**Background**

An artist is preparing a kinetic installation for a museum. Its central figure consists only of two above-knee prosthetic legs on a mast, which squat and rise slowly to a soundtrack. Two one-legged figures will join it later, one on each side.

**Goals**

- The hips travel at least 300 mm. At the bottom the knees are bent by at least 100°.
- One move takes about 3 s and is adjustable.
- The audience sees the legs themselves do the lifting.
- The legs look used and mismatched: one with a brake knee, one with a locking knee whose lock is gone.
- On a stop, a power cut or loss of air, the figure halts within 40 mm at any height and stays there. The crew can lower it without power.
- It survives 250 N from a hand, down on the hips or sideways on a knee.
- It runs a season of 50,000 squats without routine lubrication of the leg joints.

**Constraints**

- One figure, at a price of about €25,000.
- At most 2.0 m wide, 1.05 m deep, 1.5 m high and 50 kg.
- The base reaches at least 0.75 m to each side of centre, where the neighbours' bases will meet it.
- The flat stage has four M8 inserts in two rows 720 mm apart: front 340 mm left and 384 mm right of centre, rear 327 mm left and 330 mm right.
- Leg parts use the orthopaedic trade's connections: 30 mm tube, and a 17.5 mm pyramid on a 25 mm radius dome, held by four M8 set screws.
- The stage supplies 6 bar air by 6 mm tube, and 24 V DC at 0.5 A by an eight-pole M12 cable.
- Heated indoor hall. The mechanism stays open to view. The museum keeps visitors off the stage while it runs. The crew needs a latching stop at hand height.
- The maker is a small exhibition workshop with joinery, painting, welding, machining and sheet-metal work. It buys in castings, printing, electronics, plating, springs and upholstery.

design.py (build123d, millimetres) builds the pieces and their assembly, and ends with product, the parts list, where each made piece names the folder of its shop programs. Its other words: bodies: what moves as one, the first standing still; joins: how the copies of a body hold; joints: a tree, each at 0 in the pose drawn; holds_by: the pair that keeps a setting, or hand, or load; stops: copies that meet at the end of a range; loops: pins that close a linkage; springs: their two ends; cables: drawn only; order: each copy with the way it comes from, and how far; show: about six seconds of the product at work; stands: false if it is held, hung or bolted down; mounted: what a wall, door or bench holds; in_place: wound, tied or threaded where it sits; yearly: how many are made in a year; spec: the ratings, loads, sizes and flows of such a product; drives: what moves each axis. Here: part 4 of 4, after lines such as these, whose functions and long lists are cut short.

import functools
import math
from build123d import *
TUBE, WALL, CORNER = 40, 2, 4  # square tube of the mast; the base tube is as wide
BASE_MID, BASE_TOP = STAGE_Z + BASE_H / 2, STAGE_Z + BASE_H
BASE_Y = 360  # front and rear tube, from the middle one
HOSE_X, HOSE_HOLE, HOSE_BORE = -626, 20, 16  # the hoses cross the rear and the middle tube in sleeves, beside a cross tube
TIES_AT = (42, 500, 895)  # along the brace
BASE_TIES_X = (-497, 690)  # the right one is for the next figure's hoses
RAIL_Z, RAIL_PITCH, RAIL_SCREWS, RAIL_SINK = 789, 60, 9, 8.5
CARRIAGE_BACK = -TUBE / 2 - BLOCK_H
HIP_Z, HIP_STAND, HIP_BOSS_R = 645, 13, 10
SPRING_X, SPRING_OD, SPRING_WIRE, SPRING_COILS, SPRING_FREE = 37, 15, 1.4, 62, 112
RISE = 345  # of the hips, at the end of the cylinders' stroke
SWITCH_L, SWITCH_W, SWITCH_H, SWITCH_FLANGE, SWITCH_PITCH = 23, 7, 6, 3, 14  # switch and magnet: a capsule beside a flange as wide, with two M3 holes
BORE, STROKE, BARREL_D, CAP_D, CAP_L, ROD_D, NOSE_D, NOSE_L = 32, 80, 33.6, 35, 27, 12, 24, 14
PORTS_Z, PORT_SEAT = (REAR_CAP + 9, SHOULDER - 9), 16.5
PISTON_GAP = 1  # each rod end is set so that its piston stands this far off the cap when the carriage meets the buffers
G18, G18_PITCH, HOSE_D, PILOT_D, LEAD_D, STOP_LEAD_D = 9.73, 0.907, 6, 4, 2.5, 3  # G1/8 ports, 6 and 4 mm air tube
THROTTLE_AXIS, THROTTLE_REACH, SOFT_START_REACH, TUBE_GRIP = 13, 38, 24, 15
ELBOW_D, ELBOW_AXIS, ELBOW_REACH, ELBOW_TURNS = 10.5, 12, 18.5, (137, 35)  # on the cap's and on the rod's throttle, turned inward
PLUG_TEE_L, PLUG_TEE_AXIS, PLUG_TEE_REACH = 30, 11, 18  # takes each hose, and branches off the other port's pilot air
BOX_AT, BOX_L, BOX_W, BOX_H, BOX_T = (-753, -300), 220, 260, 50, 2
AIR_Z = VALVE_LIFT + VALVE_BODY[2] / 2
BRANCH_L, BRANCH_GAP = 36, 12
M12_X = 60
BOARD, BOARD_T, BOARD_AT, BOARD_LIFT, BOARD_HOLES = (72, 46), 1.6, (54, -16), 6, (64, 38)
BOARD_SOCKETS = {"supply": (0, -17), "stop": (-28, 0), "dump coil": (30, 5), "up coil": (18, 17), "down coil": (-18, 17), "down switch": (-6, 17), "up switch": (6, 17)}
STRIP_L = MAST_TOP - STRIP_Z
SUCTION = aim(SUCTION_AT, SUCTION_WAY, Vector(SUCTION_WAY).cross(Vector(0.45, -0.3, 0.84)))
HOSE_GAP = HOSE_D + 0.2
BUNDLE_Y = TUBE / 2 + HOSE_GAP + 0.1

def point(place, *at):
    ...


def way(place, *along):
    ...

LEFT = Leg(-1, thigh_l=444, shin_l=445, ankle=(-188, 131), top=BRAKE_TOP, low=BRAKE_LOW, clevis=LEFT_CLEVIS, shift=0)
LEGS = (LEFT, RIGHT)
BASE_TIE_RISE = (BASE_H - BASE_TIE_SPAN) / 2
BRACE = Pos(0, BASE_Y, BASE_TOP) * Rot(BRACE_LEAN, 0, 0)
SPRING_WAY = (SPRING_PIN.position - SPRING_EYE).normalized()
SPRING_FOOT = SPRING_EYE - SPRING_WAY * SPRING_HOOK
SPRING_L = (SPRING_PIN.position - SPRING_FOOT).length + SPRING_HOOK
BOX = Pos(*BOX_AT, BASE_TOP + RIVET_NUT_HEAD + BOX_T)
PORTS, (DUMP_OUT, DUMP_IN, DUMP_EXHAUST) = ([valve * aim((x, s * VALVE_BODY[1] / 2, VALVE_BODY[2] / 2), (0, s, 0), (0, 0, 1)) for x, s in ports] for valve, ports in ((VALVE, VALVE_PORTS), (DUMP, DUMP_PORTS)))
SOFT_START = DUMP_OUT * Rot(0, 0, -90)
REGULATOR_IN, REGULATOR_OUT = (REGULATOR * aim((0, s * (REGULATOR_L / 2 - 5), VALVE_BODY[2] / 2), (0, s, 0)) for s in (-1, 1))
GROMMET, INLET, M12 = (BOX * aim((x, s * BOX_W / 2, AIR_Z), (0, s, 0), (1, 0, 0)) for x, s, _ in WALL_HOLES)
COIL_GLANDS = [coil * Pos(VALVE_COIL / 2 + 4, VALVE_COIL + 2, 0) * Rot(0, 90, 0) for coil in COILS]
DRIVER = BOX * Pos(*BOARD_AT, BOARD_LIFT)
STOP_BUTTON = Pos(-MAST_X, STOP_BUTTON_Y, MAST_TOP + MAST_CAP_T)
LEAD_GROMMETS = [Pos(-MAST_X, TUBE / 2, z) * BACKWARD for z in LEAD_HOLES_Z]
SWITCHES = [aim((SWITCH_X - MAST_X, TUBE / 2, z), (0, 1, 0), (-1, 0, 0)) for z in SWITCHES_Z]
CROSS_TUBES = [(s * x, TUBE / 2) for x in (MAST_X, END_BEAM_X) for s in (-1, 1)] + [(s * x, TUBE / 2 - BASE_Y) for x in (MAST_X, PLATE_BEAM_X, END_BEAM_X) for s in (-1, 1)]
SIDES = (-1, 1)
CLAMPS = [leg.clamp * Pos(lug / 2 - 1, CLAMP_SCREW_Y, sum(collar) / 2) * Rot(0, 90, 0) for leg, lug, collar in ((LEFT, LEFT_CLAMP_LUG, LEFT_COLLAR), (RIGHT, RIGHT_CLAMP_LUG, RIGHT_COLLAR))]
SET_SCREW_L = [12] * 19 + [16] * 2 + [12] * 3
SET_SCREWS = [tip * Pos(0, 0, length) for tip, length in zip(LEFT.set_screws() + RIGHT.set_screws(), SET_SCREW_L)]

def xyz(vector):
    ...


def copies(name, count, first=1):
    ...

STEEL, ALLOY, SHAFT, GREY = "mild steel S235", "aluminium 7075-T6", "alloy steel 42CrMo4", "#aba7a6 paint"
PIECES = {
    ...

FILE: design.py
    **{name: {"bought": size, "finish": "zinc steel"} for name, size in {
        "Anchor bolt": "ISO4017 M8x35", "Rail screw": "ISO4762 M5x20", "Carriage screw": "ISO7380 M6x12", "Mast cap screw": "ISO7380 M4x10", "Buffer nut": "ISO4035 M6",
        "Spring screw": "ISO4017 M6x25", "Hook screw": "ISO4017 M6x25", "Spring nut": "ISO7040 M6", "Hip bolt": "ISO4762 M8x75", "Hip nut": "ISO7040 M8",
        "Hip jam nut": "ISO4035 M8", "Cylinder pin clip": "DIN6799 8", "Rod nut": "ISO4035 M10x1.25", "Socket screw": "ISO4762 M4x16",
        "Brake block screw": "ISO4762 M4x25", "Axle screw": "ISO4762 M5x10", "Axle stud": "ROD M5x16", "Axle nut": "DIN1587 M5", "Clevis bolt": "ISO4762 M10x50", "Clevis nut": "ISO7040 M10",
        "Ankle jam nut": "ISO4035 M8", "Ankle bolt": "ISO4762 M8x25", "Ankle nut": "DIN1587 M8", "Foot bolt": "ISO7380 M6x20",
        "Tray screw": "ISO7380 M5x16", "Valve screw": "ISO4762 M3x25", "Board screw": "ISO4762 M3x12", "Lid screw": "ISO7380 M4x8",
        "Tray nut": "CLINCH M3", "Valve spacer": "STANDOFF M3x18", "Post nut": "ISO4032 M4", "Switch screw": "ISO4762 M3x6",
    }.items()},
    **{name: {"bought": size, "finish": GREY} for name, size in {
        "Keeper screw": "ISO7380 M5x10", "Stop stud": "ROD M8x55", "Stop nut": "ISO4032 M8", "Swing pin clip": "DIN6799 6",
        "Set screw": "ISO4026 M8x12", "Long set screw": "ISO4026 M8x16",
        "Left clamp screw": "ISO4762 M5x20", "Right clamp screw": "ISO4762 M5x16", "Saddle bolt": "ISO4017 M5x40", "Saddle nut": "ISO4032 M5",
    }.items()},
}

SET_SCREW_NAMES = {12: "Set screw", 16: "Long set screw"}
SET_SCREW_COPIES = [f"{SET_SCREW_NAMES[length]}-{SET_SCREW_L[:k + 1].count(length)}" for k, length in enumerate(SET_SCREW_L)]
PUSH, SET_PUSH, HAND = 480, 280, 250  # newtons: a cylinder at the stage's 6 bar and at the regulator's 3.5, and a visitor's hand
MOST_BAR, MOST_PUSH = 10, 800  # in a cylinder that is forced back, with its relief valve wide open
X, Y, Z = Vector(1, 0, 0), Vector(0, 1, 0), Vector(0, 0, 1)


def put(names, side=Z, travel=40, **more):
    return {"put": [names] if isinstance(names, str) else list(names), "from": xyz(side), "travel": travel, **more}


def group(name, first, *steps):
    return {"group": name, "steps": [{"put": [first] if isinstance(first, str) else first}, *steps]}


def joined(how, one, *others):
    return [[one, other, how] for other in others]


class Parts:
    """The copies of one leg, and how they move, are joined and go together."""

    def __init__(self, leg):
        self.leg, self.n = leg, 1 + (leg.side > 0)
        self.hand = "left" if leg.side < 0 else "right"
        self.screws = SET_SCREW_COPIES[12 * self.n - 12:12 * self.n]
        self.adapter = "Lower adapter-1" if leg.side < 0 else "Ringed adapter-1"
        self.spacers = copies("Clevis spacer", 2) if leg.side < 0 else ["Short clevis spacer-1", "Long clevis spacer-1"]

    def one(self, name):
        return f"{name}-{self.n}"

    def many(self, name, count=2):
        return copies(name, count, (self.n - 1) * count + 1)

    def own(self, name, n=1):
        return f"{self.hand.capitalize()} {name}-{n}"

    def bodies(self):
        one, many, own = self.one, self.many, self.own
        if self.leg is LEFT:
            above = ["Suction valve-1", "Brake knee head-1", "Brake block-1", "Swing pin-1", *copies("Swing pin clip", 2), "Brake block screw-1", *many("Knee bush")]
            below = ["Brake knee fork-1", "Brake axle-1", "Axle set screw-1", "Saddle washer-1"]
        else:
            above = ["Edge binding-1", "Lock knee head-1", "Lock axle-1", *copies("Axle washer", 2), "Axle screw-1", "Axle stud-1", "Axle nut-1"]
            below = ["Lock knee body-1", *many("Knee bush")]
        return {
            f"{self.hand} thigh": [
                *many("Thigh tube"), *many("Thigh rung"), *many("Socket nut", 4), *many("Tube nut"), *many("Hip rod end"), *many("Hip jam nut"), *many("Pivot lug"), own("knee plate"), one("Weld disc"), own("stub"), one("Knee receiver"),
                one("Cylinder pin"), *many("Cylinder pin clip"), *many("Eye spacer"), own("socket"), *many("Socket screw", 4), *self.screws[:4], *above,
            ],
            f"{self.hand} shin": [
                own("shin tube"), own("tube clamp"), own("clamp screw"), one("Shin core"), one("Saddle"), *many("Saddle bolt"), *many("Saddle nut"), own("clevis lug"), own("clevis lug", 2), *self.spacers,
                one("Knee ball"), one("Clevis bolt"), one("Clevis nut"), self.adapter, one("Ankle plug"), one("Ankle jam nut"), one("Ankle rod end"), *self.screws[4:], *below,
            ],
            f"{self.hand} barrel": [one("Cylinder barrel"), *many("Throttle"), one("Port tee"), one("Relief valve"), *many("Pilot elbow"), *many("Pilot tee")],
            f"{self.hand} rod": [one("Cylinder rod"), one("Rod nut"), one("Knee rod end")],
        }

    def joins(self):
        one, many, own = self.one, self.many, self.own
        return [
            *joined("weld", own("knee plate"), one("Weld disc"), *many("Thigh tube")),
            *joined("weld", own("stub"), one("Weld disc"), one("Knee receiver")),
            *(join for tube, nut, lug in zip(many("Thigh tube"), many("Tube nut"), many("Pivot lug")) for join in joined("weld", tube, nut, lug, *many("Thigh rung"))),
            [own("knee plate"), many("Thigh rung")[0], "weld"],
            *([many("Thigh tube")[k // 2], nut, "crimp"] for k, nut in enumerate(many("Socket nut", 4))),  # set with rivet nut pliers
            *joined("weld", one("Saddle"), own("clevis lug"), own("clevis lug", 2)),
            *joined("press", "Brake block-1" if self.leg is LEFT else "Lock knee body-1", *many("Knee bush")),  # sold oversize for an H7 bore, drawn at its size
            [own("tube clamp"), own("shin tube"), "clamp"],
            *joined("glue", own("shin tube"), self.adapter, one("Shin core")),  # two loose pins through the bolt holes line up the core while it sets
            *([throttle, tee, "press"] for throttle, tee in zip(many("Throttle"), many("Pilot tee"))),  # the push-in collet grips the stem; it is drawn as a plain bore
            [one("Keel"), own("foot"), "glue"],
            [one("Ankle post"), one("Fork dowel"), "press"],
            *joined("press", "Carriage plate-1", *many("Hip dowel")),
        ]

    def joints(self):
        """The hinges could turn further; their ranges are what the stroke gives. The buffers end it in the crouch, the pistons' cushions at the top."""
        leg, hand = self.leg, self.hand
        hinge = lambda name, on, moves, at, swing: {"name": f"{hand} {name}", "type": "hinge", "on": on, "moves": f"{hand} {moves}", "at": xyz(at), "axis": [1, 0, 0], "range": swing}
        return [
            hinge("hip", "carriage", "thigh", leg.hip, [0, 47]),
            hinge("knee", f"{hand} thigh", "shin", leg.knee, [-82, 0]),
            hinge("cylinder eye", f"{hand} thigh", "barrel", leg.pivot, [0, 4.2]),
            {"name": f"{hand} cylinder", "type": "slide", "on": f"{hand} barrel", "moves": f"{hand} rod", "at": xyz(leg.pivot), "axis": xyz(way(leg.cylinder, 0, 0, 1)), "range": [0, STROKE - PISTON_GAP]},
        ]

    def loops(self):
        """The ankle, and the rod end behind the knee."""
        leg, hand = self.leg, self.hand
        return [
            {"between": [f"{hand} shin", "frame"], "at": xyz(leg.fork.position), "axis": [1, 0, 0], "type": "ball"},
            {"between": [f"{hand} rod", f"{hand} shin"], "at": xyz(leg.ball.position), "axis": [1, 0, 0], "type": "ball"},
        ]

    def tighten(self, first):
        places = SET_SCREWS[12 * self.n - 12:]
        return [put(self.screws[k], way(places[k], 0, 0, 1), 13) for k in range(first, first + 4)]

    def fittings(self):
        leg, front = self.leg, way(self.leg.cylinder, 0, 1, 0)
        return [
            put(self.one("Port tee"), front, 15), put(self.one("Relief valve"), way(leg.relief, 0, 0, 1), 15), put(self.many("Throttle"), front, 15),
            put(self.many("Pilot elbow"), front, 10), put(self.many("Pilot tee"), way(leg.tees[0], 0, 0, 1), 20),
        ]

    def knee_steps(self):
        thigh, low, bushes = self.leg.thigh, self.leg.knee_low, self.many("Knee bush")
        pressed = [put(bushes[0], -X, 15), put(bushes[1], X, 15)]
        if self.leg is LEFT:
            return group(
                "left knee", "Brake block-1", *pressed, put("Brake knee head-1", way(thigh, 0, 0, 1)), put("Swing pin-1", X, 60),
                put(copies("Swing pin clip", 2)[:1], way(thigh, 0, 0, -1), 15), put(copies("Swing pin clip", 2)[1:], way(thigh, 0, 0, 1), 15),
                put("Brake block screw-1", way(thigh, 0, 0, -1)), put("Brake knee fork-1", way(low, 0, 0, -1)), put("Brake axle-1", X, 50), put("Axle set screw-1", way(low, 0, 0, 1), 10),
            )
        return group(
            "right knee", "Lock knee body-1", *pressed, put("Lock knee head-1", way(thigh, 0, 0, 1)), put("Lock axle-1", X, 60),
            put("Axle stud-1", -X, 15), put("Axle washer-1", -X, 15), put("Axle nut-1", -X, 15), put("Axle washer-2", X, 15), put("Axle screw-1", X, 15),
        )

    def order(self):
        leg, hand, one, many, own = self.leg, self.hand, self.one, self.many, self.own
        hip, back, rod = way(leg.thigh, 0, 0, 1), way(leg.thigh, 0, 1, 0), way(leg.cylinder, 0, 0, 1)
        up, calf, out = way(leg.shin, 0, 0, 1), way(leg.shin, 0, 1, 0), way(leg.shin, leg.side, 0, 0)
        trim = put("Suction valve-1", way(leg.thigh * SUCTION, 0, 0, 1), 20) if leg is LEFT else {"put": ["Edge binding-1"], "in_place": "wound"}  # folded round the brim
        washer = [put("Saddle washer-1", -calf, 15)] if leg is LEFT else []
        return [
            self.knee_steps(),
            group(f"{hand} socket", own("socket"), trim),
            group(f"{hand} clevis", one("Saddle"), put([own("clevis lug"), own("clevis lug", 2)], calf)),
            group(f"{hand} ankle", [one("Ankle rod end"), one("Ankle ball")], put(one("Ankle jam nut"), up, 25), put(one("Ankle plug"), up, 25)),
            group(
                f"{hand} shin", own("shin tube"), put(one("Shin core"), up, 120), put(own("tube clamp"), up), put(own("clamp screw"), way(CLAMPS[self.n - 1], 0, 0, 1), 25), put(self.adapter, -up),
                put(f"@{hand} clevis", calf), put(many("Saddle bolt"), calf, 45), *washer, put(many("Saddle nut"), -calf, 15), put(f"@{hand} ankle", -up, 25), *self.tighten(8),
            ),
            group(
                f"{hand} leg", own("knee plate"), put(one("Weld disc"), -hip), put(own("stub"), -hip), put(one("Knee receiver"), -hip),
                put(many("Thigh rung")[:1], hip), put(many("Thigh tube"), hip), put(many("Thigh rung")[1:], back), put(many("Tube nut"), hip), put(many("Pivot lug"), -back), put(many("Socket nut", 4), back, 15),
                put(many("Hip jam nut"), hip, 10), *(put([eye, ball], hip, 30) for eye, ball in zip(many("Hip rod end"), many("Hip ball"))),
                {"put": [one("Cylinder barrel"), one("Cylinder rod")], "path": [xyz(rod * 10), xyz(back * 90)]}, put(many("Eye spacer"), -back, 30), put(one("Cylinder pin"), X, 70),
                put(many("Cylinder pin clip")[:1], -back, 20), put(many("Cylinder pin clip")[1:], -back, 20), *self.fittings(),
                {"put": [f"@{hand} socket"], "path": [xyz(hip * -60), xyz((back - hip) * 18), xyz(hip * -260)]}, put(many("Socket screw", 4), back, 50),
                put(one("Rod nut"), rod, 25), put([one("Knee rod end"), one("Knee ball")], rod, 25),
                put(f"@{hand} knee", -hip, 20), *self.tighten(0), put(f"@{hand} shin", -up, 60), *self.tighten(4),
                put(self.spacers, -up, 30), put(one("Clevis bolt"), out, 55), put(one("Clevis nut"), -out, 15),
            ),
            put(f"@{hand} leg", -Y, 120),
            put(one("Hip bolt"), X * leg.side, 80), put(one("Hip nut"), X * -leg.side, 15),
            put(one("Ankle bolt"), X * leg.side, 35), put(one("Ankle nut"), X * -leg.side, 15),
        ]


PARTS = [Parts(leg) for leg in LEGS]

CROSS = [*copies("Cross tube", len(CROSS_TUBES)), "Box beam-1"]
BRACE_TIES, BASE_TIES = copies("Brace tie", len(TIES_AT)), copies("Base tie", len(BASE_TIES_X))

# Medium threadlocker goes on every screw and plain nut of the legs and the carriage.
FRAME_ORDER = [
    {"put": ["Middle tube-1"]}, put(CROSS), put("Front tube-1", -Y), put("Rear tube-1", Y), put(copies("Upright", 2)), put(copies("Crossbar", 2), -Y, 50),
    put("Brace-1", Y, 60), put("Spring pin-1", X, 60), put(copies("Foot plate", 2)), put(copies("Anchor sleeve", 4)), put(copies("Hose sleeve", 2), Y, 50),
    put(copies("Ankle post", 2), Z, 40), put(copies("Buffer bracket", 2), Y, 70),
    put(copies("Base plug", 6)[::2], -X, 20), put(copies("Base plug", 6)[1::2], X, 20),
    group("left strip", "Button cap-1", put(["Stop button-1", "Stop button head-1"]), put("Stop button nut-1", -Z, 30), put("Backing strip-1", -Z), put(copies("Mast cap screw", 2), Z, 15)),
    group("right strip", "Mast cap-1", put("Backing strip-2", -Z), put(copies("Mast cap screw", 2, 3), Z, 15)),
    put(copies("Lead grommet", 2), Y, 10), put("@left strip", Z, STRIP_L + 10), put("@right strip", Z, STRIP_L + 10), put(copies("Keeper screw", 2), -Y, 15),
    *(put([f"Rail-{n}", f"Guide block-{n}"], -Y) for n in (1, 2)),
    put([name for k, name in enumerate(copies("Rail screw", 2 * RAIL_SCREWS)) if k % RAIL_SCREWS > 2], -Y),
    put([name for k, name in enumerate(copies("Rail screw", 2 * RAIL_SCREWS)) if k % RAIL_SCREWS <= 2], -Y, aside={block: [0, 0, 150] for block in copies("Guide block", 2)}),
    put(copies("Stop stud", 2), -Y, 15), put(copies("Stop nut", 2), -Y, 55), put(copies("Stop sleeve", 2), -Y, 50), put(copies("Stop nut", 2, 3), -Y, 15),
    *(step for n in (1, 2) for step in (
        group(f"buffer {n}", [f"Buffer-{n}", f"Buffer stud-{n}"], put(f"Buffer nut-{n}", -Z, 20)), put(f"@buffer {n}", Z, 20), put(f"Buffer nut-{n + 2}", -Z, 10),
    )),
    group("carriage", "Carriage plate-1", put(copies("Hip dowel", 4), -Y, 10), put(copies("Hip block", 2), -Y), put(copies("Spring lug", 2), Y), put("Magnet arm-1", Y), put(copies("Stop pad", 2), -Z, 10), *(
        step for n, s in zip((1, 2), SIDES) for step in (put(f"Hook bush-{n + 2}", X * s, 10), put(f"Hook screw-{n}", X * s, 30), put(f"Spring nut-{n}", X * -s, 12))
    )),
    {"put": ["@carriage"], "path": [xyz(Y * -45), xyz(Z * 10), xyz(Y * -60)]}, put(copies("Carriage screw", 8), -Y, 20),
    put("Switch magnet-1", Y, 20), put(copies("Switch screw", 2, 5), -X, 10), put(copies("Reed switch", 2), Y, 10), put(copies("Switch screw", 4), Y, 10),
    *(step for p in PARTS for step in (
        group(f"{p.hand} foot", p.own("foot"), put(p.one("Keel"), Z, 50)), put(f"@{p.hand} foot", Z, 80), put(p.one("Fork dowel"), Z, 10), put(p.own("ankle fork")), put(p.one("Foot bolt"), Z, 50),
    )),
    put(copies("Anchor washer", 4)), put(copies("Anchor bolt", 4), Z, 45),
]
BOX_ORDER = [
    group("valve", ["Valve-1", *copies("Valve coil", 2)], put(copies("Branch fitting", 2), Y, 10), put(["Supply fitting-1", *copies("Silencer", 2)], -Y, 10)),
    group("dump valve", ["Dump valve-1", "Dump coil-1"], put("Soft start-1", X, 10), put(["Supply fitting-2", "Silencer-3"], -X, 10)),
    group(
        "tray", "Valve tray-1", put(copies("Tray nut", 4), -Z, 10), put(copies("Valve spacer", 6), -Z, 20), put("Grommet-1", Y, 10), put("Air inlet-1", -Y, 25), put("Air inlet nut-1", Y, 20), put("Control socket-1", -Y, 25), put("Control socket nut-1", Y, 20),
        put(copies("Board spacer", 4)), put("Driver board-1", Z, 60), put(copies("Board screw", 4), Z, 20),
        put("@valve", Z, 60), put("@dump valve", Z, 60), put("Regulator-1", Z, 60), put(copies("Valve screw", 6), Z, 30),
        put(copies("Lid post", 4), Z, 15), put(copies("Post nut", 4), -Z, 10),
    ),
    put(copies("Rivet nut", 3), Z, 15), put("@tray"), put(copies("Tray screw", 3), Z, 20),
    {"put": ["Relief tie-1"], "in_place": "tied"}, put("Valve lid-1", Z, 60), put(copies("Lid screw", 4), Z, 15),
]

# Hoses from each cylinder: points inside the socket in the thigh's axes, then the free loop, of which the first points swing with the thigh
HOSE_LOOPS = {
    (-1, "rod"): ([(-23, -43, 228), (-29, -76, 267)], [(-142, -240, 695), (-167, -208, 730), (-196, -160, 773)], [(-214, -104, 818), (-183, -32, 902), (-114, 14, 959)]),
    (-1, "cap"): ([], [(-143, -148, 695), (-168, -112, 733), (-187, -76, 776)], [(-185, -32, 877), (-141, 0, 942), (-103, 34, 968)]),
    (1, "rod"): ([(24, -43, 228), (38, -71, 273), (56, -96, 322)], [(179, -180, 750), (190, -132, 803)], [(187, -80, 860), (171, -40, 903), (108, 46, 949)]),
    (1, "cap"): ([], [(123, -160, 726), (147, -132, 772), (166, -100, 821)], [(159, -36, 904), (136, 0, 934), (102, 34, 947)]),
}


def cable(d, finish, start, *stations):
    """From a body's place along its z, through points on bodies, to a place against its z."""
    *middle, end = stations
    spots = [start[1].position, *(Vector(at) for _, at in middle), end[1].position]
    ways = [way(start[1], 0, 0, 1), *((b - at).normalized() + (at - a).normalized() for a, at, b in zip(spots, spots[1:], spots[2:])), way(end[1], 0, 0, -1)]
    return {"d": d, "finish": finish, "through": [[body, xyz(at), xyz(to.normalized())] for (body, _), at, to in zip((start, *stations), spots, ways)]}


# The bundle's way from the foot of the brace: x, y, and height over the base tubes' middle
BEHIND_Y = BASE_Y + BUNDLE_Y
FLOOR_WAY = [
    (-12, BEHIND_Y, 25), (-50, BEHIND_Y, 12), (-110, BEHIND_Y, 11), (-350, BEHIND_Y, 9), *((BASE_TIES_X[0] + x, BEHIND_Y, BASE_TIE_RISE) for x in (20, -20)),
    (HOSE_X + 65, BEHIND_Y + 12, -3), (HOSE_X + 28, BEHIND_Y + 24, -4), (HOSE_X + 6, BEHIND_Y + 14, -2),
    *((HOSE_X, y + s * (TUBE / 2 + reach), 0) for y in (BASE_Y, 0) for s, reach in ((1, 3), (1, -10), (-1, -10), (-1, 5))),
    (HOSE_X - 8, -75, -3), (HOSE_X - 50, -108, 4), (BOX_AT[0] + 28, -112, 28),
]


def bundle(across, layer):
    """The way of one line of the bundle: down the back of the brace, along the rear tube, through two sleeves and into the valve box."""
    down = [point(BRACE, across, BUNDLE_Y + layer, along) for along in (TIES_AT[2] + 10, TIES_AT[2] - 10, 700, TIES_AT[1], 250, TIES_AT[0] + 30, TIES_AT[0])]
    spots = [Vector(x, y, BASE_MID + high - across) for x, y, high in FLOOR_WAY]
    ahead = [point(GROMMET, -layer, across, out) for out in (28, 8, -10)]
    along = [at + (b - at).cross(Z).normalized() * layer for at, b in zip(spots, spots[1:] + ahead[:1])]
    return [("frame", at) for at in down + [along[0] + X * across, *along[1:]] + ahead]


def loop(part, port):
    """Out of the socket and round the upright to the back of the brace."""
    inside, swinging, standing = HOSE_LOOPS[part.leg.side, port]
    layer = HOSE_GAP / 2 * (1 if port == "rod" else -1)
    behind = [(part.leg.side * 58, 84 + layer, 958), (part.leg.side * 18, 86 + layer, 929)]
    thigh = [*(point(part.leg.thigh, *at) for at in inside), *swinging]
    return [*((f"{part.hand} thigh", at) for at in thigh), *(("frame", at) for at in standing + behind)]


def tube_mouth(place, reach, height):
    """Just inside a push-in port that faces along a fitting's x."""
    return place * Pos(reach - 5, 0, height) * Rot(0, 90, 0)


def tee_mouth(place):
    return place * Pos(0, 0, PLUG_TEE_L - 5)


SOFT_START_OUT = tube_mouth(SOFT_START, SOFT_START_REACH, THROTTLE_AXIS)


def box_hose(start, end):
    return cable(HOSE_D, "blue plastic", ("frame", start), ("frame", end))


def hose(part, port):
    side, layer = part.leg.side, 1 if port == "rod" else -1
    mouth = tee_mouth(part.leg.tees[port == "rod"])
    outlet = PORTS[port == "cap"] * Pos(-side * BRANCH_GAP / 2, 0, BRANCH_L - 5)
    return cable(HOSE_D, "#4a4a48 plastic", (f"{part.hand} barrel", mouth), *loop(part, port), *bundle(side * HOSE_GAP / 2, layer * HOSE_GAP / 2), ("frame", outlet))


# The pilot tubes, from the cap's tee to the rod's check and from the rod's tee to the cap's: inward, and y and z on the cylinder
PILOT_WAYS = [[(11, 53.5, -28), (25, 53, -24), (33, 52, -6), (30, 52, 40), (16, 52, 102)], [(-10, 51, 114), (-8, 62, 109), (-2, 70, 97), (14, 73, 72), (26, 76, 42)]]


def pilot_tube(part, k):
    leg, body = part.leg, f"{part.hand} barrel"
    between = [(body, point(leg.cylinder, -leg.side * x, y, z)) for x, y, z in PILOT_WAYS[k]]
    return cable(PILOT_D, "black plastic", (body, tube_mouth(leg.tees[k], PLUG_TEE_REACH, PLUG_TEE_AXIS)), *between, (body, tube_mouth(leg.elbows[1 - k], ELBOW_REACH, ELBOW_AXIS)))


def plug(name):
    return "frame", DRIVER * Pos(*BOARD_SOCKETS[name], BOARD_T + 7)


def in_box(*points):
    return [("frame", point(BOX, *at)) for at in points]


def lead_end(switch, end):
    """The upper (1) or lower end of a reed switch's capsule."""
    return "frame", switch * Pos(0, end * SWITCH_L / 2, SWITCH_H / 2) * Rot(-90 * end, 0, 0)


def switch_lead(start, mast, side, socket):
    """From the upright's back to the brace, and on with the hoses."""
    over = in_box((side * 2, 97, AIR_Z - side * 12), (25, 80, 41 + side * 2), (BOARD_AT[0] + side * 6 - 10, 25, 42))
    return cable(LEAD_D, "black rubber", start, *(("frame", at) for at in mast), *bundle(side * HOSE_GAP, 0), *over, plug(socket))


def down_lead():
    """In through the left upright's rear wall, up inside it, and out beside the stop button's lead."""
    inward = [(3, 17, 10), (0, 5, 9), (0, 1, -1), (0, -5, -12), (0, -20, -16)]
    outward = [(1.8, 18, -16), (1.8, 4, -11), (1.8, 0, -1), (4, 1, 14)]
    mast = [*(point(LEAD_GROMMETS[1], *at) for at in inward), *(point(LEAD_GROMMETS[0], *at) for at in outward), (-53, 74, 964), (-24, 78, 932)]
    return switch_lead(lead_end(SWITCHES[0], 1), mast, -1, "down switch")


def up_lead():
    return switch_lead(lead_end(SWITCHES[1], -1), [(-69, 28, 992), (-67, 46, 975), (-50, 78, 966), (-10, 82, 938)], 1, "up switch")


def stop_lead():
    """Down inside the left upright, out through its rear wall, and on with the hoses."""
    down = [(0, -80, -16), (-1.5, -18, -16), (-1.5, -4, -11), (-1.5, 0, -1), (0, 0, 14)]
    mast = [*(point(LEAD_GROMMETS[0], *at) for at in down), (-56, 86, 966), (-18, 92, 938)]
    over = in_box((-9, 97, 34), (0, 70, 44), (14, 20, 44))
    return cable(STOP_LEAD_D, "black rubber", ("frame", STOP_BUTTON * Pos(0, 0, -28) * Rot(180, 0, 0)), *(("frame", at) for at in mast), *bundle(0, (HOSE_BORE - STOP_LEAD_D) / 2 - 0.1), *over, plug("stop"))


# Air: 6 bar from the stage, through inlet, regulator (3.5 bar), dump valve and soft start to the 5/3 valve, and by two Y fittings and four 6 mm hoses to the throttles of both cylinders.
# Each throttle's check is opened by the pressure in the other hose of its cylinder, through a 4 mm pilot tube. The 5/3 valve's middle vents all four hoses, and so does the dump valve:
# A relief valve sits between each cap's chamber and its throttle: the figure yields to a heavy hand at 9 bar (the show needs 4.5), and the valves' rings let it down without power.
# One rail: 24 V, 0.5 A from the show controller's supply, on the control socket (24 V, 0 V, up, down, two reed signals, stop signal, air on), fused on the driver board.
# Each of the three coils (125 mA) has a low-side transistor and a two-core lead. The stop button's first contact breaks their 24 V, and the hall's stops cut the whole rail: both valves drop out, and the checks hold.
# The button's second contact and the two reed switches (crouched: the lower; standing: the upper) are the controller's inputs, by way of the board; after a stop it keeps the air off until it is reset.
# Each kind of lead has a JST XH plug of its own size: coils 2 ways, reed switches 3 (on pins 1 and 3), stop button 4, control socket 8.
# Knees, rails and springs are open and can pinch: the figure runs only while visitors are kept off the stage.
CABLES = [
    *(hose(part, port) for part in PARTS for port in ("cap", "rod")),
    *(pilot_tube(part, k) for part in PARTS for k in (0, 1)),
    box_hose(INLET * Pos(0, 0, -11) * Rot(180, 0, 0), REGULATOR_IN), box_hose(REGULATOR_OUT, DUMP_IN * Pos(0, 0, 14)), box_hose(SOFT_START_OUT, PORTS[2] * Pos(0, 0, 14)),
    down_lead(), up_lead(), stop_lead(),
    cable(4, "black rubber", ("frame", COIL_GLANDS[1]), *in_box((102, 47, 29), (92, 17, 37)), plug("up coil")),
    cable(4, "black rubber", ("frame", COIL_GLANDS[0]), *in_box((-102, 47, 31), (-80, 17, 42), (-20, 11, 42), (20, 3, 40)), plug("down coil")),
    cable(4, "black rubber", ("frame", COIL_GLANDS[2]), *in_box((18, -121, 29), (38, -102, 40), (74, -44, 43)), plug("dump coil")),
    cable(5, "black rubber", ("frame", M12 * Pos(0, 0, -15) * Rot(180, 0, 0)), *in_box((M12_X - 4, -58, 33)), plug("supply")),
]

product = {
    "name": "Squatting figure with two prosthetic legs",
    "yearly": 1,
    "pieces": PIECES,
    "bodies": {
        "frame": ["Middle tube-1"],
        "carriage": [
            "Carriage plate-1", *copies("Guide block", 2), *copies("Carriage screw", 8), *copies("Hip block", 2), *copies("Spring lug", 2),
            *copies("Hip dowel", 4), *copies("Stop pad", 2), *copies("Hook bush", 2, 3), *copies("Hook screw", 2), *copies("Spring nut", 2), *copies("Hip bolt", 2), *copies("Hip nut", 2), *copies("Hip ball", 4),
            "Magnet arm-1", "Switch magnet-1", *copies("Switch screw", 2, 5),
        ],
        **PARTS[0].bodies(), **PARTS[1].bodies(),
        "stop button": ["Stop button head-1"],
    },
    "joins": [
        *joined("weld", "Middle tube-1", *CROSS, *copies("Upright", 2), "Hose sleeve-1"),
        *joined("weld", "Rear tube-1", *CROSS[:4], "Brace-1", "Hose sleeve-2", *copies("Anchor sleeve", 2, 3)),
        *joined("weld", "Front tube-1", *CROSS[4:], *copies("Anchor sleeve", 2)),
        *(join for bar in copies("Crossbar", 2) for join in joined("weld", bar, *copies("Upright", 2))),
        *joined("weld", "Brace-1", "Crossbar-2", "Spring pin-1"),
        *(join for n in (1, 2) for join in joined("weld", f"Foot plate-{n}", "Front tube-1", f"Cross tube-{4 + n}", f"Cross tube-{6 + n}")),
        *(join for n in (1, 2) for join in joined("weld", f"Ankle post-{n}", f"Foot plate-{n}", f"Cross tube-{4 + n}")),
        *([f"Buffer bracket-{n}", f"Upright-{n}", "weld"] for n in (1, 2)),
        *joined("weld", "Carriage plate-1", *copies("Hip block", 2), *copies("Spring lug", 2), *copies("Stop pad", 2), "Magnet arm-1"),
        *(join for k, tube in enumerate(("Front", "Middle", "Rear")) for join in joined("press", f"{tube} tube-1", *copies("Base plug", 2, 2 * k + 1))),
        *joined("press", "Valve tray-1", *copies("Tray nut", 4), *copies("Valve spacer", 6)),
        *joined("crimp", "Box beam-1", *copies("Rivet nut", 2)), ["Front tube-1", "Rivet nut-3", "crimp"],  # set with rivet nut pliers
        *joined("tie", "Brace-1", *BRACE_TIES), *joined("tie", "Rear tube-1", *BASE_TIES),
        ["Suction valve-1", "Left socket-1", "glue"], ["Edge binding-1", "Right socket-1", "glue"], ["Grommet-1", "Valve tray-1", "snap"], *joined("snap", "Upright-1", *copies("Lead grommet", 2)),
        *PARTS[0].joins(), *PARTS[1].joins(),
    ],
    "joints": [
        {"name": "lift", "type": "slide", "on": "frame", "moves": "carriage", "at": [0, CARRIAGE_BACK, HIP_Z], "axis": [0, 0, 1], "range": [0, RISE]},
        *PARTS[0].joints(), *PARTS[1].joints(),
        {"name": "emergency stop", "type": "slide", "on": "frame", "moves": "stop button", "at": xyz(STOP_BUTTON.position), "axis": [0, 0, -1], "range": [0, 4], "holds_by": ["Stop button-1", "Stop button head-1"]},
    ],
    "loops": [*PARTS[0].loops(), *PARTS[1].loops()],
    "stops": [
        *({"joint": "lift", "at": 0, "between": [f"Stop pad-{n}", f"Buffer-{n}"]} for n in (1, 2)),
        *({"joint": f"{p.hand} cylinder", "at": STROKE - PISTON_GAP, "between": [p.one("Cylinder rod"), p.one("Cylinder barrel")]} for p in PARTS),
    ],
    "springs": [
        {"copy": f"Spring-{n}", "from": ["carriage", xyz(SPRING_FOOT + X * s * SPRING_X)], "to": ["frame", xyz(SPRING_FOOT + X * s * SPRING_X + SPRING_WAY * SPRING_L)]}
        for n, s in zip((1, 2), SIDES)
    ],
    "drives": [{"joint": f"{p.hand} cylinder", "by": [p.one("Cylinder barrel"), p.one("Cylinder rod")], "rated": SET_PUSH, "peak": PUSH, "speed": 40, "brake": True} for p in PARTS],  # the brake is the pair of pilot checks, which shut without power
    "cables": CABLES,
    "order": [
        *FRAME_ORDER, *PARTS[0].order(), *PARTS[1].order(),
        *(step for n, s in zip((1, 2), SIDES) for step in (put(f"Hook bush-{n}", X * s, 10), put(f"Spring screw-{n}", X * s, 35))),
        put(copies("Spring", 2), SPRING_WAY.cross(X), 30),  # each is stretched by hand, and its loops slipped over the bushes' collars
        *BOX_ORDER, {"put": BRACE_TIES + BASE_TIES, "in_place": "tied"},
    ],
    "show": [{"move": {"lift": RISE}, "seconds": 3.6}, {"move": {"lift": 0}, "seconds": 3.6}],
    "stands": False,
    "mounted": ["Front tube-1", "Middle tube-1", "Rear tube-1", *copies("Anchor bolt", 4)],
    "spec": {
        "grams": 42000,
        "volts": 24,
        "watts": 7,
        "flows": [
            {"of": "air", "bar": 6, "in": xyz(point(INLET, 0, 0, 9)), "out": xyz(point(INLET, 0, 0, -11)), "bore": 4},
            {"of": "air", "bar": 6, "in": xyz(REGULATOR_IN.position), "out": xyz(REGULATOR_OUT.position), "bore": 4},
            *({"of": "air", "bar": 6, "in": xyz(point(port, 0, 0, 14)), "out": xyz(point(port, 0, 0, -4)), "bore": 4} for port in (DUMP_IN, PORTS[2])),
            {"of": "air", "bar": 6, "in": xyz(point(SOFT_START, 0, 0, -4)), "out": xyz(SOFT_START_OUT.position), "bore": 2},
            *({"of": "air", "bar": 6, "in": xyz(point(port, 0, 0, -4)), "out": xyz(point(port, s * BRANCH_GAP / 2, 0, BRANCH_L - 5)), "bore": 4} for port in PORTS[:2] for s in SIDES),
            *({"of": "air", "bar": 6, "in": xyz(tee_mouth(tee).position), "out": xyz(point(leg.cylinder, 0, PORT_SEAT - 7, z)), "bore": 2} for leg in LEGS for tee, z in zip(leg.tees, PORTS_Z)),
        ],
        "loads": [
            *({"in": f"Cylinder barrel-{n}", "bar": MOST_BAR} for n in (1, 2)),
            *({"joint": f"{p.hand} cylinder", "newtons": MOST_PUSH} for p in PARTS),
            {"on": "Carriage plate-1", "newtons": HAND, "way": [0, 0, -1]},
            {"on": "Brake knee head-1", "newtons": HAND, "way": [1, 0, 0]},
        ],
    },
}
